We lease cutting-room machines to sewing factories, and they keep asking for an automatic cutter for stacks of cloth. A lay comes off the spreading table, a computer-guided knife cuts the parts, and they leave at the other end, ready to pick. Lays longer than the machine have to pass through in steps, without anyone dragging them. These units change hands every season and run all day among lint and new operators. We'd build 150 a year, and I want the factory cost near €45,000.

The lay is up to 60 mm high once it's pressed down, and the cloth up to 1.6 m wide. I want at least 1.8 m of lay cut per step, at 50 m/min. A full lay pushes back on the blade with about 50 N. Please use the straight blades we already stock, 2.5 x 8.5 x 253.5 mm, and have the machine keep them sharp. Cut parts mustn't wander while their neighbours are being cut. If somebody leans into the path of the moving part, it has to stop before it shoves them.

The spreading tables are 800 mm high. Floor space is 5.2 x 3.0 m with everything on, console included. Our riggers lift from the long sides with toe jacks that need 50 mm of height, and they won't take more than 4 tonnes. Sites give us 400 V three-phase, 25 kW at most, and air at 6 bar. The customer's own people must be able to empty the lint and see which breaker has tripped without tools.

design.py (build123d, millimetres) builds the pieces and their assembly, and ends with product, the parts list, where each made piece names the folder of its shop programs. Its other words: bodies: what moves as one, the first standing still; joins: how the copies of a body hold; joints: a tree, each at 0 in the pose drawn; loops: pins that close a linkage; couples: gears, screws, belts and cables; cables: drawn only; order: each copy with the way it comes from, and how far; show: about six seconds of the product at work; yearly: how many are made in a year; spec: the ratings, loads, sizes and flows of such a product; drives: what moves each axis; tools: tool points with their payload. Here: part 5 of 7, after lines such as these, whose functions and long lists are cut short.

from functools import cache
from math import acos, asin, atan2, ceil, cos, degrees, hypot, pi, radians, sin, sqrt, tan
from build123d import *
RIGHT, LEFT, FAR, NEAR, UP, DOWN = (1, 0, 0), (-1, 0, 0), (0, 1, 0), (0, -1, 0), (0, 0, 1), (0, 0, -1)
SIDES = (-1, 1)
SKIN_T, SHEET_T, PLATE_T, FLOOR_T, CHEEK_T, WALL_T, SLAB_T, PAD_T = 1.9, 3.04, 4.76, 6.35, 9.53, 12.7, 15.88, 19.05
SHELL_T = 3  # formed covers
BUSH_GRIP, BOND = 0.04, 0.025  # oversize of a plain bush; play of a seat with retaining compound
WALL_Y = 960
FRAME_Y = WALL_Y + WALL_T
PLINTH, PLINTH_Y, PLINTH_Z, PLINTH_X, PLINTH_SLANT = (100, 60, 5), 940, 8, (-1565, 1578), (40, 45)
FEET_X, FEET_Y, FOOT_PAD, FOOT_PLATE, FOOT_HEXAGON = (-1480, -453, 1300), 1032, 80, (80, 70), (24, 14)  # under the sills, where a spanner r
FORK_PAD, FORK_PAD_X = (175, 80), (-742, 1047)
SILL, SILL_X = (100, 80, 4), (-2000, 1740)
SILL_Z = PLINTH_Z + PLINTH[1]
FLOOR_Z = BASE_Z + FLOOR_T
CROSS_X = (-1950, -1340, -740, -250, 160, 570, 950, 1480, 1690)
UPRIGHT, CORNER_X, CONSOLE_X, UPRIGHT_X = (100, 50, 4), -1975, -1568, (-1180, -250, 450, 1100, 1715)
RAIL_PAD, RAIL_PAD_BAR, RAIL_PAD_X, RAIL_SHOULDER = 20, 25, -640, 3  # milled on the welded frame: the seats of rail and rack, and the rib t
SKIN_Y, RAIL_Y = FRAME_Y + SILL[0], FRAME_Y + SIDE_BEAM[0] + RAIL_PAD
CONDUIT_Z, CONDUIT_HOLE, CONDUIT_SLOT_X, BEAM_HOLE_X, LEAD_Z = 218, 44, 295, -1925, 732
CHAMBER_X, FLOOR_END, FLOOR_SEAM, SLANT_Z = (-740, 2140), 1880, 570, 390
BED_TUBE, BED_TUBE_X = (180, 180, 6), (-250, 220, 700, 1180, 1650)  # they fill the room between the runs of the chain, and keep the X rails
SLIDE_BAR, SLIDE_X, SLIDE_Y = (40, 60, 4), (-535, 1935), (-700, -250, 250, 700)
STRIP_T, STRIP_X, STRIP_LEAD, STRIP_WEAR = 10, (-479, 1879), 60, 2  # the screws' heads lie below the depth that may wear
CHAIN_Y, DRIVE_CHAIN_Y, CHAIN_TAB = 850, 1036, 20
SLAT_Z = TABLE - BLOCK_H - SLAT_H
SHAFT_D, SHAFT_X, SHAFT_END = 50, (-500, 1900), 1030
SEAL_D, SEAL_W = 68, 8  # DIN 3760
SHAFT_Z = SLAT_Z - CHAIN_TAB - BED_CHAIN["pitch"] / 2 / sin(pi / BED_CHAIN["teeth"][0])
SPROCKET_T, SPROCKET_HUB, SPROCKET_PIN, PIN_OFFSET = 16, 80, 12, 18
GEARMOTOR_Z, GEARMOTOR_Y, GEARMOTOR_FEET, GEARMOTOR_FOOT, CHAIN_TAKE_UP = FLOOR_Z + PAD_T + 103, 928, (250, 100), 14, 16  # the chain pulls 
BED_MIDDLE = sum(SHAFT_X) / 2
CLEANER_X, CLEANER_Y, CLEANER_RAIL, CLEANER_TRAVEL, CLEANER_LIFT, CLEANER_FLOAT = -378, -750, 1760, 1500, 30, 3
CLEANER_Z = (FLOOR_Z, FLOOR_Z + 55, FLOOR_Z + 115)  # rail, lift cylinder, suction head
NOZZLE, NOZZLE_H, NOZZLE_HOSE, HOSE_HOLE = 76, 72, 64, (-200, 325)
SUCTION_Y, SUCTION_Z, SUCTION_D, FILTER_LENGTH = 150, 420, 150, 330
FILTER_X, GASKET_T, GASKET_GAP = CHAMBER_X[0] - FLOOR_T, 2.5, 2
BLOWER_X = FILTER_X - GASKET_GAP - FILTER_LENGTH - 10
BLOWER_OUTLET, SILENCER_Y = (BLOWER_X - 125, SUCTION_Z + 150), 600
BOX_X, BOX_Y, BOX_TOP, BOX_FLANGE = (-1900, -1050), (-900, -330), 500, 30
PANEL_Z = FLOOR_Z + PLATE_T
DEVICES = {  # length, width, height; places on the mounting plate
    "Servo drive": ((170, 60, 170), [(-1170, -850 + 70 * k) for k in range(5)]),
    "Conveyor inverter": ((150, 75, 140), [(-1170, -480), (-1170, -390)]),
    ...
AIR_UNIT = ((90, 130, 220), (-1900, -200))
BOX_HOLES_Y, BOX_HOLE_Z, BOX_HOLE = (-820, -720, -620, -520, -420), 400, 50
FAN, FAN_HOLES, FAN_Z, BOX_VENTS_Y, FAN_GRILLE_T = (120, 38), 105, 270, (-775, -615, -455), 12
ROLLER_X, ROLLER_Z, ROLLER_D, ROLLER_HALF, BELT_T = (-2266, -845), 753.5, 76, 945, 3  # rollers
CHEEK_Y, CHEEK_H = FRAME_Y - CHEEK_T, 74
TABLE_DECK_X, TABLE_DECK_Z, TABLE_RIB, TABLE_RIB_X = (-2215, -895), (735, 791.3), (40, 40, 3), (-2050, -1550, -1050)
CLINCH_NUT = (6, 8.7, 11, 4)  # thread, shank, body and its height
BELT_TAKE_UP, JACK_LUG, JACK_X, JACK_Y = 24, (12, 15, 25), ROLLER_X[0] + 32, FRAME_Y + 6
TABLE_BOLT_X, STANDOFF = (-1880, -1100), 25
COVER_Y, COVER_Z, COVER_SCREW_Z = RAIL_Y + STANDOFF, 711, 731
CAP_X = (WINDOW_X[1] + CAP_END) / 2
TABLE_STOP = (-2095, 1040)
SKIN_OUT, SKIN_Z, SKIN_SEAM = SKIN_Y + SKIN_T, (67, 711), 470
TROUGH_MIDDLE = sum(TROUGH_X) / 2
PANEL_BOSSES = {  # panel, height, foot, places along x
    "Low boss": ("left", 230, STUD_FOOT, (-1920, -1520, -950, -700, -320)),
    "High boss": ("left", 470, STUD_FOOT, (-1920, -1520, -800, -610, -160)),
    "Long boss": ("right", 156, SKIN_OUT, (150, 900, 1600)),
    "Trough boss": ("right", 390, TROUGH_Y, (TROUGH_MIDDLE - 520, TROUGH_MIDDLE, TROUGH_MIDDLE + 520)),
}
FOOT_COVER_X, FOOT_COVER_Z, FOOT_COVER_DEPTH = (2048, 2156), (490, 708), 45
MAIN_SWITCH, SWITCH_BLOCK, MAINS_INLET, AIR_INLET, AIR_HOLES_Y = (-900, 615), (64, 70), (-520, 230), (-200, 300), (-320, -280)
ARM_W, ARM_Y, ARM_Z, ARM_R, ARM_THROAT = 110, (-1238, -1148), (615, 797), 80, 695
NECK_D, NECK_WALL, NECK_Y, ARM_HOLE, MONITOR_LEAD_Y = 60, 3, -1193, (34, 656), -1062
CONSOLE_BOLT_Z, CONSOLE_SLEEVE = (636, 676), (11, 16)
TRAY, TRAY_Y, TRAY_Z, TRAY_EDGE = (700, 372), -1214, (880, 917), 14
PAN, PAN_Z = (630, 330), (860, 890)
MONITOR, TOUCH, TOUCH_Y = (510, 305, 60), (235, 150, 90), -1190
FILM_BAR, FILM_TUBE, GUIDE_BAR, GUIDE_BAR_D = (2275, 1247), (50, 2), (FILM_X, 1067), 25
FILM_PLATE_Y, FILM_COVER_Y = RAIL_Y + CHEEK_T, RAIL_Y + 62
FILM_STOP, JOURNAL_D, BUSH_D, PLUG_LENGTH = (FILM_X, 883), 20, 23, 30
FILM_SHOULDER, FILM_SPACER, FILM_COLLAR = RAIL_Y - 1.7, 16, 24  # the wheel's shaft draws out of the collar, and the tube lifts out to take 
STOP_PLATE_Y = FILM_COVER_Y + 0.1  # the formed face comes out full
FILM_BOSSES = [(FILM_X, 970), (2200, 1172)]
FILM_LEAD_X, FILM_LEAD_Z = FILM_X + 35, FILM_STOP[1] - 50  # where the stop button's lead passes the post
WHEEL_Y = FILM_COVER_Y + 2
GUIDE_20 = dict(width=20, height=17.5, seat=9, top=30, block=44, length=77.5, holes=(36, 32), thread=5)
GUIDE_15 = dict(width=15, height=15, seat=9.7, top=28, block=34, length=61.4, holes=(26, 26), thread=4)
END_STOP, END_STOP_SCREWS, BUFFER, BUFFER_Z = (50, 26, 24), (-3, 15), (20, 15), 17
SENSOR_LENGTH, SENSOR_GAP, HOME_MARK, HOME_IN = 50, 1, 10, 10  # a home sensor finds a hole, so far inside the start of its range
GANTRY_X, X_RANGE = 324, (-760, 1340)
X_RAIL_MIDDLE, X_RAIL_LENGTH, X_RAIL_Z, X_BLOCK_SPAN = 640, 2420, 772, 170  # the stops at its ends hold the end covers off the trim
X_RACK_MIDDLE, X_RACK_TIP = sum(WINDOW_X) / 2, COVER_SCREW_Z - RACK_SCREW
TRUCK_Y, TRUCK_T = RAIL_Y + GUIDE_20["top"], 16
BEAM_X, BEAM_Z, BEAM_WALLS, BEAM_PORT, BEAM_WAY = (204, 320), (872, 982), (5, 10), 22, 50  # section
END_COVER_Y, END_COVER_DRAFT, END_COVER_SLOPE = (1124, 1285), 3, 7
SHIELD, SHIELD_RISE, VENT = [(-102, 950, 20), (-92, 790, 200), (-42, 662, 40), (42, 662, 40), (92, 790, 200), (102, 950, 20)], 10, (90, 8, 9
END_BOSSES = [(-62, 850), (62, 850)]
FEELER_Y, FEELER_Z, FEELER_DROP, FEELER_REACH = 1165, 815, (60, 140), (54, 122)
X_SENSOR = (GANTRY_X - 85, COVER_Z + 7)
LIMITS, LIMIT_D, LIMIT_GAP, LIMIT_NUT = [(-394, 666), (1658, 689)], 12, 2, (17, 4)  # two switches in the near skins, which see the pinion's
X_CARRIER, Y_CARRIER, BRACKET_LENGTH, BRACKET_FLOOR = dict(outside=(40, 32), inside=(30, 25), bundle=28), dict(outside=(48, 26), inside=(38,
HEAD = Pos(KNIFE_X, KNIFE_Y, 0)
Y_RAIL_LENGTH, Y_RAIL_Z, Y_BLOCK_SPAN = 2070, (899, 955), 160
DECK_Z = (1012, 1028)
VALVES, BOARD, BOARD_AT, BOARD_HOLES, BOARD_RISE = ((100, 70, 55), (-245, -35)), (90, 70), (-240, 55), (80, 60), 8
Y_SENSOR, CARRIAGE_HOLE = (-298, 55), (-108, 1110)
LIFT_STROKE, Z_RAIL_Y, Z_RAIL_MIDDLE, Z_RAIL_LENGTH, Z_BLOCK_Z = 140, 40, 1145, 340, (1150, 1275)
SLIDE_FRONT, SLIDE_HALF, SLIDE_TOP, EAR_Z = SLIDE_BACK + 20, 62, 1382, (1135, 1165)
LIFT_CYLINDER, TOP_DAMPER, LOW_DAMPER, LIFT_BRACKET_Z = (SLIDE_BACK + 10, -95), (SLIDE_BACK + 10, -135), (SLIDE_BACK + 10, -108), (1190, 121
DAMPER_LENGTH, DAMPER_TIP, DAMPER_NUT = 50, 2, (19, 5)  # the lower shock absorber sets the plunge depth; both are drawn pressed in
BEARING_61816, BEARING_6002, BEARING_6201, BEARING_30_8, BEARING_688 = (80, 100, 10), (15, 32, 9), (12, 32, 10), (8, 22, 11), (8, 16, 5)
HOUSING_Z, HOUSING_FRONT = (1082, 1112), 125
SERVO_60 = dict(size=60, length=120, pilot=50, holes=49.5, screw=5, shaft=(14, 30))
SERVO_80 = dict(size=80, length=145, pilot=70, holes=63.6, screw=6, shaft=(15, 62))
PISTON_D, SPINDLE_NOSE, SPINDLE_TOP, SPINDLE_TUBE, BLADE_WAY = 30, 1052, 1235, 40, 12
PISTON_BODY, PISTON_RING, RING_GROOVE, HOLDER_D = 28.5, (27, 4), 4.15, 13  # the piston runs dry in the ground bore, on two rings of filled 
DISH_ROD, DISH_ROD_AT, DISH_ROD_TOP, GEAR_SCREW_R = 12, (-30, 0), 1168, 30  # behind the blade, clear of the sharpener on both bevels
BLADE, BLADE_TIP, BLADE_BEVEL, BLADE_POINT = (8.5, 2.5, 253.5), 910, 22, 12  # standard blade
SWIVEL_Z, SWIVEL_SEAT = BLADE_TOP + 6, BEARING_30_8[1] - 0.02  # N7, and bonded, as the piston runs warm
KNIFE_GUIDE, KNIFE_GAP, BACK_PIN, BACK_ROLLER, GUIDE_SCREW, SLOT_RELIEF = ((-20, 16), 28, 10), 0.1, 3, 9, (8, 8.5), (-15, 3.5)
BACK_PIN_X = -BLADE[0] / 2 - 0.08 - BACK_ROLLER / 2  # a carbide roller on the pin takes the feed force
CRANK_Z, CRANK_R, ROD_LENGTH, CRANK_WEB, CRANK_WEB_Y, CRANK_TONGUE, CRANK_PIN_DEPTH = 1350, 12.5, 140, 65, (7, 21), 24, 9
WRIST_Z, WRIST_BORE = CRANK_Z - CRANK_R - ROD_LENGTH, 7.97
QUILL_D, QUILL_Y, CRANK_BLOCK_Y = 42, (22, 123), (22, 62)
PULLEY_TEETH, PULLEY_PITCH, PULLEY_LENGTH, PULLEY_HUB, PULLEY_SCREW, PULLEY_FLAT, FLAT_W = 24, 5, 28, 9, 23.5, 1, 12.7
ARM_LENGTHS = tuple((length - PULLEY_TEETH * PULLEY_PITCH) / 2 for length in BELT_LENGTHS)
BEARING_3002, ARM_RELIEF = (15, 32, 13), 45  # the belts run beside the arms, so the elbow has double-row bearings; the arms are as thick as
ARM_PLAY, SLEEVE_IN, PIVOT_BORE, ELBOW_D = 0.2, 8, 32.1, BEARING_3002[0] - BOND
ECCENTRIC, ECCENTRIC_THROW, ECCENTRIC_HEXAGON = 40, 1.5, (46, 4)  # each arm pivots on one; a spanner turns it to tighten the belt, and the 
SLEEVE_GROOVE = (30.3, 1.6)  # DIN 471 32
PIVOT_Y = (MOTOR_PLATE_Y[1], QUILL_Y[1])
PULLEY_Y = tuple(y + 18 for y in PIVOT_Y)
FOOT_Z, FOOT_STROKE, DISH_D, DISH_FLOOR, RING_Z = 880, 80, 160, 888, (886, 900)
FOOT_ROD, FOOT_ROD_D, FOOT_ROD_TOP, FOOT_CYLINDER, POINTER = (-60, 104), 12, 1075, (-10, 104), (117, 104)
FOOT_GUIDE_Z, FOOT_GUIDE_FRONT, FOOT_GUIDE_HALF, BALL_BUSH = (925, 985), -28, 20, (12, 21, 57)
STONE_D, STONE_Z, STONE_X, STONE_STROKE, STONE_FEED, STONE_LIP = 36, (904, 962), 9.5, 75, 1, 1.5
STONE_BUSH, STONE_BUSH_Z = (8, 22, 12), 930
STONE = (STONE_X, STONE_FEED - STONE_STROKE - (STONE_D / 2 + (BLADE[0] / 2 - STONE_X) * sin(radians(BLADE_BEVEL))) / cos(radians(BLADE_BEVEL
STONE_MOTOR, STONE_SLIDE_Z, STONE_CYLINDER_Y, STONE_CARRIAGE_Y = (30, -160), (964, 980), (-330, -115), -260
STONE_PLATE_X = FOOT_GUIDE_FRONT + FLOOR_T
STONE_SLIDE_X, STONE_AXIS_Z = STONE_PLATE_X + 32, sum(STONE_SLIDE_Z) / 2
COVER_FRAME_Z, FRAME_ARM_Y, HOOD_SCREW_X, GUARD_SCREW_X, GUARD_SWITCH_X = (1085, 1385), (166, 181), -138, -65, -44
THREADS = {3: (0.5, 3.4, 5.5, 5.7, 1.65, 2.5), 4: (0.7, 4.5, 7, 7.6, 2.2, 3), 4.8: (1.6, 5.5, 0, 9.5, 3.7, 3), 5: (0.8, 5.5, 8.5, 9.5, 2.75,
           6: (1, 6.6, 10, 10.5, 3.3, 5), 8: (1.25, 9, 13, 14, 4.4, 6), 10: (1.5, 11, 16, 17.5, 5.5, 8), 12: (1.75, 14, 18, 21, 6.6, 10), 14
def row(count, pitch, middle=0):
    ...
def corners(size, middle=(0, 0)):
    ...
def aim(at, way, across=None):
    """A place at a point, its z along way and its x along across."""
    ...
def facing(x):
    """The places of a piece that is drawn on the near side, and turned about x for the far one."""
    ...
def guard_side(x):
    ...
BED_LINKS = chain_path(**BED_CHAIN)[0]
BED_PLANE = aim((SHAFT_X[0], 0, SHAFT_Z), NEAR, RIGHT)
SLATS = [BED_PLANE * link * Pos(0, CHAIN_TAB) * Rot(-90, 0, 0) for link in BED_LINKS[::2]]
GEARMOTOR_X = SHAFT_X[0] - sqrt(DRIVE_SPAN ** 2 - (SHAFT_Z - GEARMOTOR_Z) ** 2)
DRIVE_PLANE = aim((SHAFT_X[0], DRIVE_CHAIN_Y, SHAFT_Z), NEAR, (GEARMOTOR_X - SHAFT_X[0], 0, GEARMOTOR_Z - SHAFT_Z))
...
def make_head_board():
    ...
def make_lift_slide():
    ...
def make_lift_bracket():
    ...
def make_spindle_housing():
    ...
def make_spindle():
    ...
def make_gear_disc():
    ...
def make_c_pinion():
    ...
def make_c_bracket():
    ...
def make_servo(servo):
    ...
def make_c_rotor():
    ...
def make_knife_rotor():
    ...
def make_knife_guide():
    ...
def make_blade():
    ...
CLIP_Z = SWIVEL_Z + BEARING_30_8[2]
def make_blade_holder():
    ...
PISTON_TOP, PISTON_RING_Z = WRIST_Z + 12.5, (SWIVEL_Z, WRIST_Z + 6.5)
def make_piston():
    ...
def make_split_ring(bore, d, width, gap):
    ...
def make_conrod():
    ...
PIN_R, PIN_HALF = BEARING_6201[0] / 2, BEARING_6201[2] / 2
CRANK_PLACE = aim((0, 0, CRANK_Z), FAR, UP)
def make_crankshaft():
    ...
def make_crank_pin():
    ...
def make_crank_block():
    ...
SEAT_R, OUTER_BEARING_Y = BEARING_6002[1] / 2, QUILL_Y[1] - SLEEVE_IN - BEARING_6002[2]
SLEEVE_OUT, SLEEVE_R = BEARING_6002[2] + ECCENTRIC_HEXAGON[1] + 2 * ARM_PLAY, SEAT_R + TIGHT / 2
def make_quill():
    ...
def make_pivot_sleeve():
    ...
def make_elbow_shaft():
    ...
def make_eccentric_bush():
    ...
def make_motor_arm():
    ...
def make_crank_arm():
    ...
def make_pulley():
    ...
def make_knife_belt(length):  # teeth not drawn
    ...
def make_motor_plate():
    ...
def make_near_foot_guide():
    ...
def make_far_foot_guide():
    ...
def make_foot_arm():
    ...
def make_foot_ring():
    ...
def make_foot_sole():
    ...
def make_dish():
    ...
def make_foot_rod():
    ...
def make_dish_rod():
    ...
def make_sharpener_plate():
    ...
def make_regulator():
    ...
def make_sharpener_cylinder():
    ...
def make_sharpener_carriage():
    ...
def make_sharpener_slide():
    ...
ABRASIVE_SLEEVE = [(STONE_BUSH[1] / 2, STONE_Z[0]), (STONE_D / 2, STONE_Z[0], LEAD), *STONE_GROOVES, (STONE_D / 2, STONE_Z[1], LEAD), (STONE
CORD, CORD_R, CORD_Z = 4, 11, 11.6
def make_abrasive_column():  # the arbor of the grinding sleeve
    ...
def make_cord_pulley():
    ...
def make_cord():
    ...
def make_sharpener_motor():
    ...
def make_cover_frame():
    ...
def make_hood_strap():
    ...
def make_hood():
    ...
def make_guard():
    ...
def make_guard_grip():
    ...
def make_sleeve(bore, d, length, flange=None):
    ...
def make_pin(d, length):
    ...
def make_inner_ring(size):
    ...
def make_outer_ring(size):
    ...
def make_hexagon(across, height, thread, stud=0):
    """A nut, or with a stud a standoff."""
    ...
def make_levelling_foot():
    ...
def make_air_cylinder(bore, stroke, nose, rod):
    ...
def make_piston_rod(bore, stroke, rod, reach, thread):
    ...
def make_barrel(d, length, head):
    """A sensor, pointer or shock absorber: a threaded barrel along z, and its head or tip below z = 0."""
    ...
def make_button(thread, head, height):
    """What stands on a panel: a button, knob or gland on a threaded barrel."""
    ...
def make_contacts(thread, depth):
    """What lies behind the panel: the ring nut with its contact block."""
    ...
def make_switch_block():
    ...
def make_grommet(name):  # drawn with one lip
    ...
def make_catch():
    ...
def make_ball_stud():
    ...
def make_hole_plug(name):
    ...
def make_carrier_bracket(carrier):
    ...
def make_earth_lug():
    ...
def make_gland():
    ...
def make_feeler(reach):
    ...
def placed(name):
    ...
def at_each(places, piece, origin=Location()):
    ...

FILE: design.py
def bosses(name):
    _, z, foot, places = PANEL_BOSSES[name]
    return at_each([aim((x, s * foot, z), (0, s, 0), UP) for s in SIDES for x in places], make_boss(*boss_end(name)))


def clinch_nuts(name):
    screws, (bore, shank, d, height) = SCREWS[name], CLINCH_NUT
    return at_each([aim(spot + way * screws.grip, way) for spot, way in screws.seats], make_sleeve(bore, d, height, (shank, 0.9)))


def grommets(name, *places):
    return at_each([aim(*place) for place in places], make_grommet(name))


def devices(name):
    size, places = DEVICES[name]
    return at_each([Pos(*at, PANEL_Z) for at in places], make_device(size))


LIFT_AIR, FOOT_AIR = (32, LIFT_STROKE), (16, FOOT_STROKE)  # bore, stroke
END_BOSS, FILM_BOSS, TRAY_BOSS = END_COVER_Y[1] + SHIELD_RISE - SHELL_T - TRUCK_Y - TRUCK_T, FILM_COVER_Y - SHELL_T - FILM_PLATE_Y, TRAY_Z[1] - SHELL_T - PAN_Z[0] - PLATE_T
SPINDLE_BEARINGS = [Pos(0, 0, HOUSING_Z[0]), Pos(0, 0, HOUSING_Z[1] - BEARING_61816[2]), Pos(0, 0, RING_Z[0])]
SHAFT_BEARINGS = [CRANK_PLACE * Pos(0, 0, y) for y in (QUILL_Y[0], OUTER_BEARING_Y)]
ELBOW_BEARINGS = [arm * Pos(length, 0) for arm, length in zip(BELT_ARMS, ARM_LENGTHS)]
CONROD, BELT_MIDDLE = aim((0, -PIN_HALF, CRANK_Z - CRANK_R), FAR, DOWN), PULLEY_Y[0] - PIVOT_Y[0] - ARM_PLAY + (PULLEY_LENGTH - PULLEY_HUB) / 2
STONE_BEARINGS = [Pos(*STONE, STONE_SLIDE_Z[0] + STONE_LIP), Pos(*STONE, STONE_SLIDE_Z[1] - BEARING_688[2])]
LIFT_PLACE, FOOT_PLACE = aim((*LIFT_CYLINDER, LIFT_BRACKET_Z[1]), DOWN), aim((*FOOT_CYLINDER, FOOT_GUIDE_Z[0]), DOWN)
ROLLERS = [aim((x, 0, ROLLER_Z), NEAR, RIGHT) for x in ROLLER_X]
FEELER_PLACES = [[END_COVERS[0] * FEELERS[k], END_COVERS[1] * FEELERS[1 - k]] for k in (0, 1)]
LANE_Y = -FRAME_Y - UPRIGHT[0] / 2
SENSORS = [aim((X_SENSOR[0], -COVER_Y - SKIN_T - SENSOR_GAP - SENSOR_LENGTH, X_SENSOR[1]), FAR), HEAD * aim((*Y_SENSOR, BEAM_Z[1] + SENSOR_GAP + SENSOR_LENGTH), DOWN)]
GUARD_SWITCH, GUARD_SWITCH_LENGTH = aim((GUARD_SWITCH_X, -149, COVER_FRAME_Z[0]), NEAR), 35
GUARD_MAGNET = aim((GUARD_SWITCH_X, SHELL_T / TILT[1] - guard_side(GUARD_SWITCH_X), COVER_FRAME_Z[0]), (-TILT[0], TILT[1], 0))
SENSOR_NUTS = [aim((X_SENSOR[0], -TRUCK_Y - TRUCK_T, X_SENSOR[1]), NEAR), HEAD * Pos(*Y_SENSOR, DECK_Z[1]), HEAD * aim((GUARD_SWITCH_X, -FRAME_ARM_Y[0], COVER_FRAME_Z[0]), FAR)]
DAMPERS = [aim((*TOP_DAMPER, EAR_Z[1] + DAMPER_TIP), UP), aim((*LOW_DAMPER, EAR_Z[0] - LIFT_STROKE - DAMPER_TIP), DOWN)]
SWITCH_PLACE, GLAND_PLACE = [aim((SILL_X[0] - SKIN_T, *at), LEFT) for at in (MAIN_SWITCH, MAINS_INLET)]


if __name__ == "__main__":
    assembly = Compound(children=[
        *at_each([Pos(0, s * PLINTH_Y, PLINTH_Z + PLINTH[1] / 2) for s in SIDES], make_plinth_beam()),  # Plinth beam
        *at_each([place * Pos(0, 0, SILL_Z - WALL_T) for place in FEET], make_foot_plate()),  # Foot plate
        *at_each(FEET, make_levelling_foot()),  # Levelling foot
        *at_each([place * Pos(0, 0, SILL_Z - WALL_T - 14.8) for place in FEET], make_hexagon(24, 14.8, 16)),  # Foot nut
        *at_each([Pos(x, s * FEET_Y, SILL_Z - CHEEK_T) for s in SIDES for x in FORK_PAD_X], make_fork_pad()),  # Fork pad
        *at_each([Pos(x, 0, SILL_Z + SILL[1] / 2) for x in CROSS_X], make_cross_tube()),  # Cross tube
        Location() * make_near_sill(),  # Near sill-1
        Location() * make_far_sill(),  # Far sill-1
        Location() * make_bay_floor(),  # Bay floor-1
        Location() * make_gearmotor_pad(),  # Gearmotor pad-1
        *at_each(BLOWER_PADS, make_blower_pad()),  # Blower pad
        Location() * make_left_floor(),  # Left floor-1
        Location() * make_right_floor(),  # Right floor-1
        *at_each([Location(), Pos(0, WALL_Y + FRAME_Y)], make_chamber_wall()),  # Chamber wall
        *at_each([upright_place(*at) for at in UPRIGHTS], make_upright()),  # Upright
        *at_each([upright_place(CORNER_X, s) for s in SIDES], make_corner_upright()),  # Corner upright
        upright_place(CONSOLE_X, -1) * make_console_upright(),  # Console upright-1
        *at_each([aim((CONSOLE_X, -FRAME_Y, z), NEAR) for z in CONSOLE_BOLT_Z], make_console_sleeve()),  # Console sleeve
        Location() * make_near_side_beam(),  # Near side beam-1
        Location() * make_far_side_beam(),  # Far side beam-1
        Location() * make_near_rail_pad(),  # Near rail pad-1
        Location() * make_far_rail_pad(),  # Far rail pad-1
        *at_each([Pos(x, 0, SLAT_Z - STRIP_T - SLIDE_BAR[1] - BED_TUBE[1] / 2) for x in BED_TUBE_X], make_bed_tube()),  # Bed tube
        *at_each([Pos(0, y) for y in SLIDE_Y], make_slide_bar()),  # Slide bar
        *at_each([Pos(0, y) for y in SLIDE_Y], make_wear_strip()),  # Wear strip
        *at_each(SHOES, make_nose_shoe()),  # Nose shoe
        *at_each(facing(BED_MIDDLE), make_side_guard()),  # Side guard
        *at_each(facing(BED_MIDDLE), make_return_rail()),  # Return rail
        *at_each(TAKE_UPS, make_take_up_plate()),  # Take up plate
        *at_each(TAKE_UPS, make_take_up_lug()),  # Take up lug
        *at_each(END_RIBS, make_end_rib()),  # End rib
        Location() * make_left_chamber_end(),  # Left chamber end-1
        Location() * make_right_chamber_end(),  # Right chamber end-1
        *at_each(COMBS, make_comb()),  # Comb
        Pos(SHAFT_X[0], 0, SHAFT_Z) * make_drive_shaft(),  # Drive shaft-1
        Pos(SHAFT_X[1], 0, SHAFT_Z) * make_idler_shaft(),  # Idler shaft-1
        *at_each(BED_WHEELS, make_bed_sprocket()),  # Bed sprocket
        DRIVE_WHEELS[0] * make_drive_sprocket(),  # Drive sprocket-1
        DRIVE_WHEELS[1] * make_motor_sprocket(),  # Motor sprocket-1
        *at_each([wheel * aim((-SPROCKET_HUB / 2, 0, PIN_OFFSET), RIGHT) for wheel in BED_WHEELS + DRIVE_WHEELS[:1]], make_pin(SPROCKET_PIN, SPROCKET_HUB)),  # Sprocket pin
        *at_each([unit * Pos(0, 0, -SEAL_W) for unit in SHAFT_UNITS], make_sleeve(SHAFT_D, SEAL_D, SEAL_W)),  # Shaft seal
        *at_each(SHAFT_UNITS, make_bearing_unit()),  # Bearing unit
        *at_each(SHAFT_UNITS, make_bearing_unit_ring()),  # Bearing unit ring
        *at_each([Pos(0, s * CHAIN_Y) * BED_PLANE for s in SIDES], make_bed_chain()),  # Bed chain
        DRIVE_PLANE * make_drive_chain(),  # Drive chain-1
        *at_each(SLATS, make_slat()),  # Slat
        *at_each(SLATS, make_bristle_row()),  # Bristle row
        Pos(GEARMOTOR_X, GEARMOTOR_Y, GEARMOTOR_Z) * make_gearmotor(),  # Gearmotor-1
        DRIVE_WHEELS[1] * make_gearmotor_shaft(),  # Gearmotor shaft-1
        Pos(CLEANER_X, 0, CLEANER_Z[0]) * make_cleaner_rail(),  # Cleaner rail-1
        Pos(CLEANER_X, CLEANER_Y, CLEANER_Z[0]) * make_cleaner_carriage(),  # Cleaner carriage-1
        Pos(CLEANER_X, CLEANER_Y, CLEANER_Z[1]) * make_cleaner_lift(),  # Cleaner lift-1
        Pos(CLEANER_X, CLEANER_Y, CLEANER_Z[1]) * make_cleaner_table(),  # Cleaner table-1
        Pos(CLEANER_X, CLEANER_Y, CLEANER_Z[2]) * make_nozzle(),  # Nozzle-1
        Pos(CLEANER_X, CLEANER_Y, CLEANER_Z[2]) * make_pin_comb(),  # Pin comb-1
        *grommets("Hose grommet", ((FILTER_X, *HOSE_HOLE), RIGHT)),  # Hose grommet
        *grommets("Air line grommet", *[((FILTER_X, y, CONDUIT_Z), RIGHT) for y in AIR_HOLES_Y]),  # Air line grommet
        FILTER_PLACE * Pos(0, 0, -(GASKET_GAP + GASKET_T) / 2) * make_filter_gasket(),  # Filter gasket-1
        FILTER_PLACE * make_filter(),  # Filter-1
        FILTER_LID * make_filter_lid(),  # Filter lid-1
        aim((BLOWER_X + 60, SUCTION_Y, SUCTION_Z), LEFT) * make_sleeve(SUCTION_D, SUCTION_D + 12, 110),  # Hose coupling-1
        *at_each([aim((BLOWER_X + x, SUCTION_Y, SUCTION_Z), LEFT) for x in (40, -18)], make_sleeve(SUCTION_D + 12, SUCTION_D + 14, 12)),  # Hose clip
        Pos(BLOWER_X, SUCTION_Y, SUCTION_Z) * make_blower(),  # Blower-1
        Pos(BLOWER_OUTLET[0] - 230, SILENCER_Y, FLOOR_Z) * make_silencer(),  # Silencer-1
        aim((FILTER_X, -SUCTION_Y, SUCTION_Z), RIGHT) * make_barrel(12, 10, (24, 50)),  # Pressure sensor-1
        Pos(*AIR_UNIT[1], FLOOR_Z) * make_device(AIR_UNIT[0]),  # Air unit-1
        Location() * make_mounting_plate(),  # Mounting plate-1
        *devices("Servo drive"),  # Servo drive
        *devices("Conveyor inverter"),  # Conveyor inverter
        *devices("Blower inverter"),  # Blower inverter
        *devices("Motion controller"),  # Motion controller
        *devices("Computer"),  # Computer
        *devices("Power supply"),  # Power supply
        *devices("Safety relay"),  # Safety relay
        *devices("Contactor"),  # Contactor
        *devices("Terminal block"),  # Terminal block
        *devices("Braking resistor"),  # Braking resistor
        Location() * make_control_box(),  # Control box-1
        *at_each([Pos(BOX_X[0], 0), Pos(BOX_X[1] - SKIN_T, 0)], make_control_box_end()),  # Control box end
        Location() * make_box_lid(),  # Box lid-1
        *at_each(BOX_DOORS, make_box_door()),  # Box door
        *grommets("Grommet", *[((x, y, BOX_HOLE_Z), way) for x, way in zip(BOX_X, (RIGHT, LEFT)) for y in BOX_HOLES_Y]),  # Grommet
        *grommets("Conduit grommet", *[((UPRIGHT_X[1] + s * UPRIGHT[1] / 2, LANE_Y, CONDUIT_Z), (-s, 0, 0)) for s in SIDES], ((CONSOLE_X, NECK_Y, PAN_Z[0] + PLATE_T), DOWN)),  # Conduit grommet
        *grommets("Air inlet grommet", ((SILL_X[0] - SKIN_T, *AIR_INLET), RIGHT)),  # Air inlet grommet
        *at_each(EARTH_STUDS, make_turned([(0, 0), (2.5, 0), (2.5, 16, 0.6), (0, 16)])),  # Earth stud
        *at_each(EARTH_LUGS, make_earth_lug()),  # Earth lug
        *at_each([place * Pos(0, 0, SKIN_T + 1) for place in EARTH_STUDS], make_hexagon(8, 4.7, 5)),  # Earth nut
        *at_each([aim((BOX_X[0] + SKIN_T, y, FAN_Z), RIGHT, UP) for y in BOX_VENTS_Y], make_fan()),  # Box fan
        *at_each(FAN_GRILLES, make_fan_grille()),  # Fan grille
        *at_each([grille * aim((*at, -SKIN_T), DOWN) for grille in FAN_GRILLES[3:] for at in corners((FAN_HOLES,) * 2)], make_hexagon(7, 3.2, 4)),  # Grille nut
        Location() * make_end_panel(),  # End panel-1
        SWITCH_PLACE * make_button(22, 48, 28),  # Main switch-1
        SWITCH_PLACE * Pos(0, 0, -SKIN_T) * make_switch_block(),  # Main switch block-1
        GLAND_PLACE * make_gland(),  # Mains gland-1
        GLAND_PLACE * Pos(0, 0, -SKIN_T) * make_contacts(32, 7),  # Gland nut-1
        Location() * make_table_cheek(),  # Table cheek-1
        Location() * make_far_table_cheek(),  # Far table cheek-1
        *at_each(facing(JACK_X), make_jack_lug()),  # Jack lug
        Location() * make_table_deck(),  # Table deck-1
        *clinch_nuts("Table deck screw"),  # Table deck nut
        *at_each([Pos(x, 0, TABLE_DECK_Z[1] - SHEET_T - TABLE_RIB[1] / 2) for x in TABLE_RIB_X], make_table_rib()),  # Table rib
        ROLLERS[0] * make_idler_axle(),  # Idler axle-1
        ROLLERS[0] * make_roller(),  # Idler roller-1
        ROLLERS[1] * make_drum_motor(),  # Drum motor-1
        ROLLERS[1] * make_roller(),  # Drum-1
        ROLLERS[0] * make_unloading_belt(),  # Unloading belt-1
        *at_each([aim((x, s * SKIN_Y, COVER_SCREW_Z), (0, s, 0)) for s in SIDES for x in COVER_STUDS], make_hexagon(8, STANDOFF + RAIL_PAD, 5, 8)),  # Cover standoff
        *at_each([aim((x, s * RAIL_Y, COVER_SCREW_Z), (0, s, 0)) for s in SIDES for x in CAP_STUDS], make_hexagon(8, STANDOFF, 5, 8)),  # Cap standoff
        Location() * make_near_table_cover(),  # Near table cover-1
        Location() * make_far_table_cover(),  # Far table cover-1
        *at_each(facing(CAP_X), make_rail_cap()),  # Rail cap
        *at_each(facing(X_RACK_MIDDLE), make_rail_cover()),  # Rail cover
        Location() * make_near_skin(),  # Near skin-1
        Location() * make_far_skin(),  # Far skin-1
        *at_each([Location(), Pos(0, SKIN_Y + SKIN_OUT)], make_right_skin()),  # Right skin
        HOLE_PLUGS["Skin plug"] * make_hole_plug("Skin plug"),  # Skin plug-1
        HOLE_PLUGS["Switch hole plug"] * make_hole_plug("Switch hole plug"),  # Switch hole plug-1
        *at_each(LIMIT_SWITCHES, make_pin(LIMIT_D, SENSOR_LENGTH)),  # Limit switch
        *at_each([aim((x, y, z), way) for y, way in ((-SKIN_OUT, NEAR), (-SKIN_Y, FAR)) for x, z in LIMITS], make_hexagon(*LIMIT_NUT, LIMIT_D)),  # Limit switch nut
        Location() * make_near_left_panel(),  # Near left panel-1
        Location() * make_near_middle_panel(),  # Near middle panel-1
        Location() * make_near_right_panel(),  # Near right panel-1
        Location() * make_far_left_panel(),  # Far left panel-1
        Location() * make_far_middle_panel(),  # Far middle panel-1
        Location() * make_far_right_panel(),  # Far right panel-1
        *bosses("Low boss"),  # Low boss
        *bosses("High boss"),  # High boss
        *bosses("Long boss"),  # Long boss
        *bosses("Trough boss"),  # Trough boss
        *at_each(CATCHES, make_catch()),  # Panel catch
        *at_each(CATCHES, make_ball_stud()),  # Ball stud
        *at_each(facing(TROUGH_MIDDLE), make_trough()),  # Trough
        Location() * make_near_trim(),  # Near trim-1
        Location() * make_far_trim(),  # Far trim-1
        Location() * make_near_trim_stay(),  # Near trim stay-1
        Location() * make_far_trim_stay(),  # Far trim stay-1
        *at_each([Pos(0, s * (SKIN_OUT + SHELL_T / 2)) for s in SIDES], make_inset()),  # Inset
        *at_each(facing(sum(FOOT_COVER_X) / 2), make_post_foot_cover()),  # Post foot cover
        Pos(CONSOLE_X, 0) * make_arm_wrap(),  # Arm wrap-1
        *at_each([Pos(x, 0) for x in row(2, ARM_W - PLATE_T, CONSOLE_X)], make_arm_cheek()),  # Arm cheek
        Pos(CONSOLE_X, 0) * make_arm_flange(),  # Arm flange-1
        Pos(CONSOLE_X, NECK_Y, ARM_Z[1]) * make_neck(),  # Neck-1
        Location() * make_tray_pan(),  # Tray pan-1
        Location() * make_monitor_post(),  # Monitor post-1
        Location() * make_tray(),  # Tray-1
        *at_each([Pos(*at, PAN_Z[0] + PLATE_T) for at in TRAY_BOSSES], make_boss(TRAY_BOSS)),  # Tray boss
        MONITOR_PLACE * make_monitor(),  # Monitor-1
        MONITOR_PLACE * make_monitor_screen(),  # Monitor screen-1
        Pos(CONSOLE_X, TOUCH_Y, TRAY_Z[1]) * make_touch_panel(),  # Touch panel-1
        Pos(CONSOLE_X, TOUCH_Y, TRAY_Z[1]) * make_touch_screen(),  # Touch screen-1
        Pos(CONSOLE_X + 170, TRAY_Y - 110, TRAY_Z[1]) * make_keyboard(),  # Keyboard-1
        *at_each([place for place, _ in STOPS], make_button(22, 40, 28)),  # Stop button
        *at_each([place * Pos(0, 0, -panel_t) for place, panel_t in STOPS], make_contacts(22, 42)),  # Stop contacts
        *at_each([Location(), Pos(0, RAIL_Y + FILM_PLATE_Y)], make_film_post()),  # Film post
        *at_each([Location(), Pos(0, 2 * RAIL_Y - PLATE_T)], make_post_band()),  # Post band
        *grommets("Lead grommet", ((CHAMBER_X[1] + FLOOR_T, -TABLE_STOP[1], LEAD_Z), LEFT), ((FILM_LEAD_X, PLATE_T - RAIL_Y, FILM_LEAD_Z), NEAR)),  # Lead grommet
        Location() * make_near_film_cover(),  # Near film cover-1
        Location() * make_far_film_cover(),  # Far film cover-1
        *at_each([aim((x, s * FILM_PLATE_Y, z), (0, s, 0)) for s in SIDES for x, z in FILM_BOSSES], make_boss(FILM_BOSS)),  # Film boss
        aim((FILM_STOP[0], -STOP_PLATE_Y, FILM_STOP[1]), NEAR, RIGHT) * make_stop_plate(),  # Stop plate-1
        *at_each([aim((FILM_BAR[0], s * RAIL_Y, FILM_BAR[1]), (0, s, 0)) for s in SIDES], make_sleeve(JOURNAL_D + 0.04, BUSH_D + BUSH_GRIP, 9.5, (30, 1.5))),  # Film bush
        aim((FILM_BAR[0], FILM_TUBE_Y[0], FILM_BAR[1]), FAR) * make_film_tube(),  # Film tube-1
        aim((FILM_BAR[0], FILM_TUBE_Y[0], FILM_BAR[1]), NEAR, UP) * make_near_plug(),  # Near plug-1
        aim((FILM_BAR[0], FILM_TUBE_Y[1], FILM_BAR[1]), FAR) * make_far_plug(),  # Far plug-1
        aim((FILM_BAR[0], -FILM_SHOULDER, FILM_BAR[1]), FAR) * make_sleeve(JOURNAL_D + 0.3, 30, FILM_SPACER),  # Film spacer-1
        aim((FILM_BAR[0], -WHEEL_Y - 25, FILM_BAR[1]), FAR) * make_film_shaft(),  # Film shaft-1
        Location() * make_guide_bar(),  # Guide bar-1
        WHEEL_PLACE * make_hand_wheel(),  # Hand wheel-1
        *at_each(X_RAILS, make_rail(GUIDE_20, X_RAIL_LENGTH)),  # X rail
        *at_each(X_RACKS, make_x_rack()),  # X rack
        *at_each(END_STOPS + Y_STOPS, make_end_stop()),  # End stop
        *at_each([place * BUFFER_SEAT for place in END_STOPS + Y_STOPS], make_barrel(6, 10, BUFFER)),  # Buffer
        *at_each(X_BLOCKS + [HEAD * place for place in Y_BLOCKS], make_guide_block(GUIDE_20)),  # Guide block
        Pos(GANTRY_X, 0) * make_near_truck(),  # Near truck-1
        Pos(GANTRY_X, 0) * make_far_truck(),  # Far truck-1
        *at_each(X_GEARS, make_x_motor()),  # X motor
        *at_each(X_PINIONS, make_gear_shaft()),  # X motor shaft
        *at_each([place * PINION_SEAT for place in X_PINIONS + [HEAD * Y_PINION_PLACE]], make_pinion()),  # Pinion
        *at_each(SENSORS, make_barrel(8, SENSOR_LENGTH, (6, 4))),  # Home sensor
        *at_each(SENSOR_NUTS, make_hexagon(13, 4, 8)),  # Sensor nut
        Location() * make_conduit_arm(),  # Conduit arm-1

        *at_each(X_BRACKETS, make_carrier_bracket(X_CARRIER)),  # X carrier bracket
        *at_each([Y_BRACKET, HEAD * HEAD_BRACKET], make_carrier_bracket(Y_CARRIER)),  # Y carrier bracket
        Location() * make_carrier_tray(),  # Carrier tray-1
        Location() * make_beam(),  # Beam-1
        *at_each(facing(sum(BEAM_X) / 2), make_beam_shim()),  # Beam shim
        *at_each(Y_RAILS, make_rail(GUIDE_20, Y_RAIL_LENGTH)),  # Y rail
        Y_RACK * make_y_rack(),  # Y rack-1
        *at_each(END_COVERS, make_end_cover()),  # End cover
        *at_each([aim((GANTRY_X + x, s * (TRUCK_Y + TRUCK_T), z), (0, s, 0)) for s in SIDES for x, z in END_BOSSES], make_boss(END_BOSS)),  # End boss
        *at_each(BUTTONS, make_button(16, 18, 9)),  # Push button
        START_BUTTON * make_button(16, 18, 5),  # Start button-1
        *at_each([place * Pos(0, 0, -SHELL_T) for place in BUTTONS + FEELER_PLACES[0] + FEELER_PLACES[1] + [START_BUTTON]], make_contacts(16, 30)),  # Button contacts
        *at_each(FEELER_PLACES[0], make_feeler(FEELER_REACH[0])),  # Short feeler
        *at_each(FEELER_PLACES[1], make_feeler(FEELER_REACH[1])),  # Long feeler
        HEAD * make_carriage_plate(),  # Carriage plate-1
        HEAD * make_deck(),  # Deck-1
        HEAD * make_carrier_arm(),  # Carrier arm-1
        HEAD * Y_GEAR * make_y_motor(),  # Y motor-1
        HEAD * Y_PINION_PLACE * make_gear_shaft(),  # Y motor shaft-1
        HEAD * Pos(*VALVES[1], DECK_Z[1]) * make_device(VALVES[0]),  # Valve manifold-1
        *at_each([Pos(*at, DECK_Z[1]) for at in corners(BOARD_HOLES, BOARD_AT)], make_hexagon(5.5, BOARD_RISE, 3, 6), HEAD),  # Board standoff
        HEAD * Pos(*BOARD_AT, DECK_Z[1] + BOARD_RISE) * make_head_board(),  # Head board-1
        *at_each(Z_RAILS, make_rail(GUIDE_15, Z_RAIL_LENGTH), HEAD),  # Z rail
        *at_each(Z_BLOCKS, make_guide_block(GUIDE_15), HEAD),  # Z block
        HEAD * make_lift_slide(),  # Lift slide-1
        HEAD * make_lift_bracket(),  # Lift bracket-1
        HEAD * LIFT_PLACE * make_air_cylinder(*LIFT_AIR, (30, 26), 12),  # Lift cylinder-1
        HEAD * LIFT_PLACE * make_piston_rod(*LIFT_AIR, 12, LIFT_BRACKET_Z[1] - EAR_Z[1], (10, 20)),  # Lift rod-1
        *at_each(DAMPERS, make_barrel(14, DAMPER_LENGTH, (9, DAMPER_TIP)), HEAD),  # Shock absorber
        *at_each([Pos(*TOP_DAMPER, LIFT_BRACKET_Z[1]), Pos(*LOW_DAMPER, FOOT_GUIDE_Z[1])], make_hexagon(*DAMPER_NUT, 14), HEAD),  # Absorber nut
        HEAD * make_spindle_housing(),  # Spindle housing-1
        *at_each(SPINDLE_BEARINGS, make_outer_ring(BEARING_61816), HEAD),  # Spindle bearing
        *at_each(SPINDLE_BEARINGS, make_inner_ring(BEARING_61816), HEAD),  # Spindle bearing ring
        HEAD * make_spindle(),  # Spindle-1
        HEAD * Pos(*DISH_ROD_AT, HOUSING_Z[0] - 10) * make_sleeve(DISH_ROD + 0.06, DISH_ROD + 2 + BUSH_GRIP, 15),  # Rod bush-1
        HEAD * make_gear_disc(),  # Gear disc-1
        HEAD * make_c_bracket(),  # C bracket-1
        HEAD * C_MOTOR * make_servo(SERVO_60),  # C motor-1
        HEAD * C_PINION * make_c_rotor(),  # C rotor-1
        HEAD * C_PINION * C_PINION_SEAT * make_c_pinion(),  # C pinion-1
        *at_each(KNIFE_GUIDES, make_knife_guide(), HEAD),  # Knife guide
        *at_each([place * aim((BACK_PIN_X, -12, KNIFE_GUIDE[2] / 2), FAR) for place in KNIFE_GUIDES], make_pin(BACK_PIN, 24), HEAD),  # Back pin
        *at_each([place * aim((BACK_PIN_X, -BLADE[1] / 2, KNIFE_GUIDE[2] / 2), FAR) for place in KNIFE_GUIDES], make_sleeve(BACK_PIN + 0.04, BACK_ROLLER, BLADE[1]), HEAD),  # Back roller
        HEAD * aim((0, 0, BLADE_TIP), FAR, UP) * make_blade(),  # Blade-1
        HEAD * make_blade_holder(),  # Blade holder-1
        HEAD * make_piston(),  # Piston-1
        *at_each([Pos(0, 0, z + (RING_GROOVE - PISTON_RING[1]) / 2) for z in PISTON_RING_Z], make_split_ring(PISTON_RING[0], PISTON_D - 0.04, PISTON_RING[1], 1), HEAD),  # Piston ring
        HEAD * Pos(0, 0, CLIP_Z) * make_split_ring(18, 23, 1, 5),  # Circlip-1
        HEAD * Pos(0, 0, SWIVEL_Z) * make_outer_ring(BEARING_30_8),  # Swivel bearing-1
        HEAD * Pos(0, 0, SWIVEL_Z) * make_inner_ring(BEARING_30_8),  # Swivel bearing ring-1
        HEAD * CONROD * make_outer_ring(BEARING_6201),  # Rod bearing-1
        HEAD * CONROD * make_inner_ring(BEARING_6201),  # Rod bearing ring-1
        HEAD * aim((0, -14, WRIST_Z), FAR) * make_pin(8, 28),  # Wrist pin-1
        HEAD * CONROD * make_conrod(),  # Conrod-1
        HEAD * CONROD * Pos(ROD_LENGTH, 0, PIN_HALF - 9.5) * make_sleeve(8.04, 10 + BUSH_GRIP, 19),  # Small end bush-1
        HEAD * CRANK_PLACE * make_crankshaft(),  # Crankshaft-1
        HEAD * CRANK_PLACE * Pos(-CRANK_R, 0) * make_crank_pin(),  # Crank pin-1
        HEAD * make_crank_block(),  # Crank block-1
        HEAD * CRANK_PLACE * make_quill(),  # Quill-1
        *at_each(SHAFT_BEARINGS, make_outer_ring(BEARING_6002), HEAD),  # Shaft bearing
        *at_each(SHAFT_BEARINGS, make_inner_ring(BEARING_6002), HEAD),  # Shaft bearing ring
        *at_each(ELBOW_BEARINGS, make_outer_ring(BEARING_3002), HEAD),  # Elbow bearing
        *at_each(ELBOW_BEARINGS, make_inner_ring(BEARING_3002), HEAD),  # Elbow bearing ring
        *at_each([arm * Pos(0, 0, -ARM_PLAY) for arm in BELT_ARMS], make_pivot_sleeve(), HEAD),  # Pivot sleeve
        *at_each([arm * Pos(0, ECCENTRIC_THROW) for arm in BELT_ARMS], make_eccentric_bush(), HEAD),  # Eccentric bush
        *at_each([arm * Pos(0, 0, SLEEVE_OUT - ARM_PLAY + 0.05) for arm in BELT_ARMS], make_split_ring(SLEEVE_GROOVE[0] + 0.2, 38, 1.5, 5), HEAD),  # Arm circlip
        HEAD * CRANK_PLACE * Pos(0, 0, QUILL_Y[1] - SLEEVE_IN) * make_sleeve(BEARING_6002[0] + 0.2, 19, PULLEY_Y[1] - QUILL_Y[1] + SLEEVE_IN),  # Crank spacer-1
        HEAD * ARM_EYE_PLACES[0] * make_motor_arm(),  # Motor arm-1
        HEAD * ARM_EYE_PLACES[1] * make_crank_arm(),  # Crank arm-1
        HEAD * aim((ELBOW[0], 0, ELBOW[1]), FAR, UP) * make_elbow_shaft(),  # Elbow shaft-1
        *at_each(PULLEYS, make_pulley(), HEAD),  # Pulley
        HEAD * BELT_ARMS[0] * Pos(0, 0, BELT_MIDDLE) * make_knife_belt(ARM_LENGTHS[0]),  # Motor belt-1
        HEAD * BELT_ARMS[1] * Pos(0, 0, BELT_MIDDLE) * make_knife_belt(ARM_LENGTHS[1]),  # Crank belt-1
        HEAD * make_motor_plate(),  # Motor plate-1
        HEAD * KNIFE_SERVO * make_servo(SERVO_80),  # Knife motor-1
        HEAD * KNIFE_SERVO * make_knife_rotor(),  # Knife rotor-1
        HEAD * make_near_foot_guide(),  # Near foot guide-1
        HEAD * make_far_foot_guide(),  # Far foot guide-1
        *at_each([Pos(FOOT_ROD[0], s * FOOT_ROD[1], FOOT_GUIDE_Z[1] - BALL_BUSH[2]) for s in SIDES], make_sleeve(BALL_BUSH[0] + 0.04, *BALL_BUSH[1:]), HEAD),  # Ball bush
        HEAD * make_foot_arm(),  # Foot arm-1
        HEAD * FOOT_PLACE * make_air_cylinder(*FOOT_AIR, (16, 17), 6),  # Foot cylinder-1
        HEAD * FOOT_PLACE * make_piston_rod(*FOOT_AIR, 6, FOOT_GUIDE_Z[0] - RING_Z[1], (6, 12)),  # Foot cylinder rod-1
        HEAD * Pos(*POINTER, FOOT_GUIDE_Z[0] - SLAB_T) * make_barrel(12, 40, (24, 24)),  # Laser pointer-1
        HEAD * make_foot_ring(),  # Foot ring-1
        HEAD * make_foot_sole(),  # Foot sole-1
        *at_each([Pos(FOOT_ROD[0], s * FOOT_ROD[1], RING_Z[1]) for s in SIDES], make_foot_rod(), HEAD),  # Foot rod
        HEAD * make_dish(),  # Dish-1
        HEAD * Pos(*DISH_ROD_AT, DISH_FLOOR) * make_dish_rod(),  # Dish rod-1
        HEAD * make_sharpener_plate(),  # Sharpener plate-1
        HEAD * make_regulator(),  # Regulator-1
        HEAD * Pos(STONE_PLATE_X, 0, STONE_AXIS_Z) * make_sharpener_cylinder(),  # Sharpener cylinder-1
        HEAD * Pos(STONE_PLATE_X, 0, STONE_AXIS_Z) * make_sharpener_carriage(),  # Sharpener carriage-1
        HEAD * make_sharpener_slide(),  # Sharpener slide-1
        *at_each(STONE_BEARINGS, make_outer_ring(BEARING_688), HEAD),  # Column bearing
        *at_each(STONE_BEARINGS, make_inner_ring(BEARING_688), HEAD),  # Column bearing ring
        HEAD * Pos(*STONE) * make_abrasive_column(),  # Abrasive column-1
        HEAD * Pos(*STONE) * make_turned(ABRASIVE_SLEEVE),  # Abrasive sleeve-1
        HEAD * Pos(*STONE, STONE_BUSH_Z) * make_sleeve(*STONE_BUSH),  # Swivel bush-1
        HEAD * Pos(*STONE_MOTOR, STONE_SLIDE_Z[0]) * make_sharpener_motor(),  # Sharpener motor-1
        HEAD * Pos(*STONE_MOTOR, STONE_SLIDE_Z[0] - 39.95) * make_pin(8, 71.95),  # Sharpener rotor-1
        *at_each(STONE_PULLEYS, make_cord_pulley(), HEAD),  # Cord pulley
        HEAD * aim((*STONE, STONE_SLIDE_Z[1] + CORD_Z), UP, Vector(STONE_MOTOR) - Vector(STONE)) * make_cord(),  # Round belt-1
        *at_each([Pos(0, 0, z) for z in COVER_FRAME_Z], make_cover_frame(), HEAD),  # Cover frame
        *at_each(HOOD_STRAPS, make_hood_strap(), HEAD),  # Hood strap
        HEAD * make_hood(),  # Hood-1
        HEAD * make_guard(),  # Guard-1
        HEAD * make_guard_grip(),  # Guard grip-1
        HEAD * GUARD_SWITCH * make_barrel(8, GUARD_SWITCH_LENGTH, (6, 4)),  # Guard switch-1
        HEAD * GUARD_MAGNET * make_pin(10, 3),  # Guard magnet-1
        *placed("Wear strip screw"),  # Wear strip screw
        *placed("Shoe screw"),  # Shoe screw
        *placed("Side guard screw"),  # Side guard screw
        *placed("Return rail screw"),  # Return rail screw
        *placed("Take up bolt"),  # Take up bolt
        *placed("Take up screw"),  # Take up screw
        *placed("Bearing unit screw"),  # Bearing unit screw
        *placed("Bearing unit grub"),  # Bearing unit grub
        *placed("Slat screw"),  # Slat screw
        *placed("Left end screw"),  # Left end screw
        *placed("Right end screw"),  # Right end screw
        *placed("Comb screw"),  # Comb screw
        *placed("Cleaner rail screw"),  # Cleaner rail screw
        *placed("Cleaner lift screw"),  # Cleaner lift screw
        *placed("Nozzle screw"),  # Nozzle screw
        *placed("Pin comb screw"),  # Pin comb screw
        *placed("Gearmotor screw"),  # Gearmotor screw
        *placed("Motor sprocket grub"),  # Motor sprocket grub
        *placed("Filter screw"),  # Filter screw
        *placed("Blower screw"),  # Blower screw
        *placed("Silencer screw"),  # Silencer screw
        *placed("Mounting plate screw"),  # Mounting plate screw
        *placed("Device screw"),  # Device screw
        *placed("Control box screw"),  # Control box screw
        *placed("Box lid screw"),  # Box lid screw
        *placed("Box door screw"),  # Box door screw
        *placed("Earth screw"),  # Earth screw
        *placed("Fan screw"),  # Fan screw
        *placed("Air unit screw"),  # Air unit screw
        *placed("Idler screw"),  # Idler screw
        *placed("Jack screw"),  # Jack screw
        *placed("Table deck screw"),  # Table deck screw
        *placed("Table bolt"),  # Table bolt
        *placed("X rail screw"),  # X rail screw
        *placed("X rack screw"),  # X rack screw
        *placed("X stop screw"),  # X stop screw
        *placed("Rail cover screw"),  # Rail cover screw
        *placed("Side cover screw"),  # Side cover screw
        *placed("Skin screw"),  # Skin screw
        *placed("End panel screw"),  # End panel screw
        *placed("Panel screw"),  # Panel screw
        *placed("Trough screw"),  # Trough screw
        *placed("Console bolt"),  # Console bolt
        *placed("Arm screw"),  # Arm screw
        *placed("Tray screw"),  # Tray screw
        *placed("Touch panel screw"),  # Touch panel screw
        *placed("Monitor screw"),  # Monitor screw
        *placed("Film post screw"),  # Film post screw
        *placed("Guide bar screw"),  # Guide bar screw
        *placed("Film cover screw"),  # Film cover screw
        *placed("Hand wheel grub"),  # Hand wheel grub
        *placed("X block screw"),  # X block screw
        *placed("X motor screw"),  # X motor screw
        *placed("X pinion grub"),  # X pinion grub
        *placed("Beam screw"),  # Beam screw
        *placed("Y rail screw"),  # Y rail screw
        *placed("Y rack screw"),  # Y rack screw
        *placed("Y stop screw"),  # Y stop screw
        *placed("Conduit arm screw"),  # Conduit arm screw
        *placed("X bracket screw"),  # X bracket screw
        *placed("Carrier tray screw"),  # Carrier tray screw
        *placed("Y bracket screw"),  # Y bracket screw
        *placed("End cover screw"),  # End cover screw
        *placed("Y block screw"),  # Y block screw
        *placed("Deck screw"),  # Deck screw
        *placed("Y motor screw"),  # Y motor screw
        *placed("Y pinion grub"),  # Y pinion grub
        *placed("Valve screw"),  # Valve screw
        *placed("Board screw"),  # Board screw
        *placed("Carrier arm screw"),  # Carrier arm screw
        *placed("Head bracket screw"),  # Head bracket screw
        *placed("Deck earth screw"),  # Deck earth screw
        *placed("Z rail screw"),  # Z rail screw
        *placed("Z block screw"),  # Z block screw
        *placed("Lift bracket screw"),  # Lift bracket screw
        *placed("Housing screw"),  # Housing screw
        *placed("Gear screw"),  # Gear screw
        *placed("C bracket screw"),  # C bracket screw
        *placed("C motor screw"),  # C motor screw
        *placed("C pinion grub"),  # C pinion grub
        *placed("Upper guide screw"),  # Upper guide screw
        *placed("Lower guide screw"),  # Lower guide screw
        *placed("Blade screw"),  # Blade screw
        *placed("Swivel screw"),  # Swivel screw
        *placed("Crank pin screw"),  # Crank pin screw
        *placed("Crank block screw"),  # Crank block screw
        *placed("Motor plate screw"),  # Motor plate screw
        *placed("Knife motor screw"),  # Knife motor screw
        *placed("Pulley grub"),  # Pulley grub
        *placed("Pinch screw"),  # Pinch screw
        *placed("Foot guide screw"),  # Foot guide screw
        *placed("Foot arm screw"),  # Foot arm screw
        *placed("Foot rod screw"),  # Foot rod screw
        *placed("Dish rod screw"),  # Dish rod screw
        *placed("Sole screw"),  # Sole screw
        *placed("Sharpener plate screw"),  # Sharpener plate screw
        *placed("Sharpener cylinder screw"),  # Sharpener cylinder screw
        *placed("Sharpener slide screw"),  # Sharpener slide screw
        *placed("Sharpener motor screw"),  # Sharpener motor screw
        *placed("Sharpener pulley grub"),  # Sharpener pulley grub
        *placed("Sleeve screw"),  # Sleeve screw
        *placed("Regulator screw"),  # Regulator screw
        *placed("Cover frame screw"),  # Cover frame screw
        *placed("Strap screw"),  # Strap screw
        *placed("Hood screw"),  # Hood screw
        *placed("Guard screw"),  # Guard screw
    ])


# ======== Product ========

S235, DC01, C45, CRMO = "mild steel S235", "steel DC01", "steel C45", "alloy steel 42CrMo4"
ALU, ALU_HARD, ALU_PROFILE, STAINLESS, ACETAL = "aluminium 6061-T6", "aluminium 7075-T6", "aluminium 6063-T6", "stainless steel 304", "acetal (POM)"
PALE, DARK, BLACK, WHITE, ANODISED, BRIGHT, BLACKED = "#dcdcde paint", "#2e2f33 paint", "black paint", "#e4e4e6 plastic", "aluminium", "steel", "blackened steel"
MADE = {  # material, finish, pieces
    (S235, BLACK): ["Plinth beam", "Foot plate", "Conduit arm", "Carrier arm"],
    (S235, PALE): ["Cross tube", "Near sill", "Far sill", "Bay floor", "Left floor", "Right floor", "Chamber wall", "Upright", "Corner upright", "Console upright", "Near side beam", "Far side beam",
                   "Bed tube", "Slide bar", "Left chamber end", "Right chamber end", "Table cheek", "Far table cheek", "Table rib", "Arm wrap", "Arm cheek", "Arm flange",
                   "Gearmotor pad", "Blower pad", "Console sleeve", "End rib", "Jack lug", "Fork pad", "Near rail pad", "Far rail pad", "Take up lug"],
    (S235, DARK): ["Neck", "Tray pan", "Monitor post", "Film post", "Post band"],
    (S235, "zinc steel"): ["Mounting plate", "Take up plate", "End stop", "Sharpener plate"],
    (DC01, PALE): ["Control box", "Control box end", "Box lid", "End panel", "Table deck", "Near table cover", "Far table cover", "Rail cap", "Near skin", "Far skin", "Right skin", "Trough", "Post foot cover"],
    (DC01, DARK): ["Stop plate", "Carrier tray"],
    (STAINLESS, "stainless steel"): ["Comb", "Pin comb", "Beam shim", "Foot sole", "Dish", "Film tube", "Near plug", "Far plug", "Film shaft", "Guide bar"],
    (CRMO, BRIGHT): ["Drive shaft"],
    (C45, BRIGHT): ["Idler shaft", "Elbow shaft", "Quill", "Pivot sleeve", "Abrasive column", "X rack", "Y rack"],
    (CRMO, BLACKED): ["Pinion", "C pinion", "Gear disc", "Spindle", "Crankshaft", "Crank pin", "Blade holder"],
    ("hardened shaft steel", "chrome"): ["Foot rod", "Dish rod"],
    ("phosphor bronze", "bronze"): ["Knife guide", "Eccentric bush"],
    (ALU, ANODISED): ["Near truck", "Far truck", "Carriage plate", "Deck", "Lift slide", "Lift bracket", "Spindle housing", "C bracket", "Crank block", "Motor arm", "Crank arm", "Motor plate",
                      "Near foot guide", "Far foot guide", "Foot arm", "Foot ring", "Sharpener slide", "Cord pulley", "Cover frame", "Hood strap"],
    (ALU, DARK): ["Hand wheel"],
    (ALU_HARD, ANODISED): ["Piston", "Conrod"],
    (ALU_PROFILE, ANODISED): ["Slat", "Beam", "Rail cover"],
    ("aluminium 5052-H32", "#d2703c paint"): ["Near trim", "Far trim"],
    (ACETAL, "white plastic"): ["Wear strip", "Nose shoe", "Side guard", "Return rail"],
    ("ABS", WHITE): ["Near left panel", "Near middle panel", "Near right panel", "Far left panel", "Far middle panel", "Far right panel", "Tray", "End cover", "Hood",
                     *PANEL_BOSSES, "Tray boss", "Film boss", "End boss"],
    ("ABS", "#2e2f33 plastic"): ["Near film cover", "Far film cover"],
    ("ABS", "black plastic"): ["Inset"],
    ("PC", "#1c1b1a plastic"): ["Guard"],
    ("PC", "clear plastic"): ["Box door"],
    ("PA12", "white plastic"): ["Nozzle", "Guard grip"],
    ("PA12", "#2e2f33 plastic"): ["Near trim stay", "Far trim stay"],
    ("FR4", "green"): ["Head board"],
}


def thread(d, start, stop, male=False, pitch=None):
    return {"male": male, "d": d, "pitch": pitch or THREADS[d][0], "from": list(start), "to": list(stop)}


def stud(d, z, pitch=None):
    return thread(d, (0, 0, z[0]), (0, 0, z[1]), True, pitch)


def tap(d, z, pitch=None):
    return thread(d, (0, 0, z[0]), (0, 0, z[1]), False, pitch)


def taps(name, place, depth):
    """The tapped holes that a bought unit has for a set of screws."""
    screws = SCREWS[name]
    spots = [place.inverse() * aim(spot, way) for spot, way in screws.seats]
    return [thread(screws.size, *[(spot * Pos(0, 0, screws.grip + z)).position for z in (0, depth)]) for spot in spots]


def bought(name, finish, grams, *threads, material="steel"):
    return {"bought": name, "finish": finish, "material": material, "grams": grams, **({"threads": list(threads)} if threads else {})}


def unit(name, fixed, moving):
    """The fixed and the moving part of one bought unit: piece, finish, grams and threads of each."""
    return {piece: bought(name, *rest) for piece, *rest in (fixed, moving)}


def block_taps(guide):
    return [thread(guide["thread"], (*at, guide["top"]), (*at, guide["top"] - 7.5)) for at in corners(guide["holes"])]


AXLE_TAPS = [tap(8, (s * CHEEK_Y, s * (CHEEK_Y - 22))) for s in SIDES]
CHAIN_TAPS = [thread(6, *[(link * Pos(0, CHAIN_TAB - y)).position for y in (0, 6)]) for link in BED_LINKS[::2]]
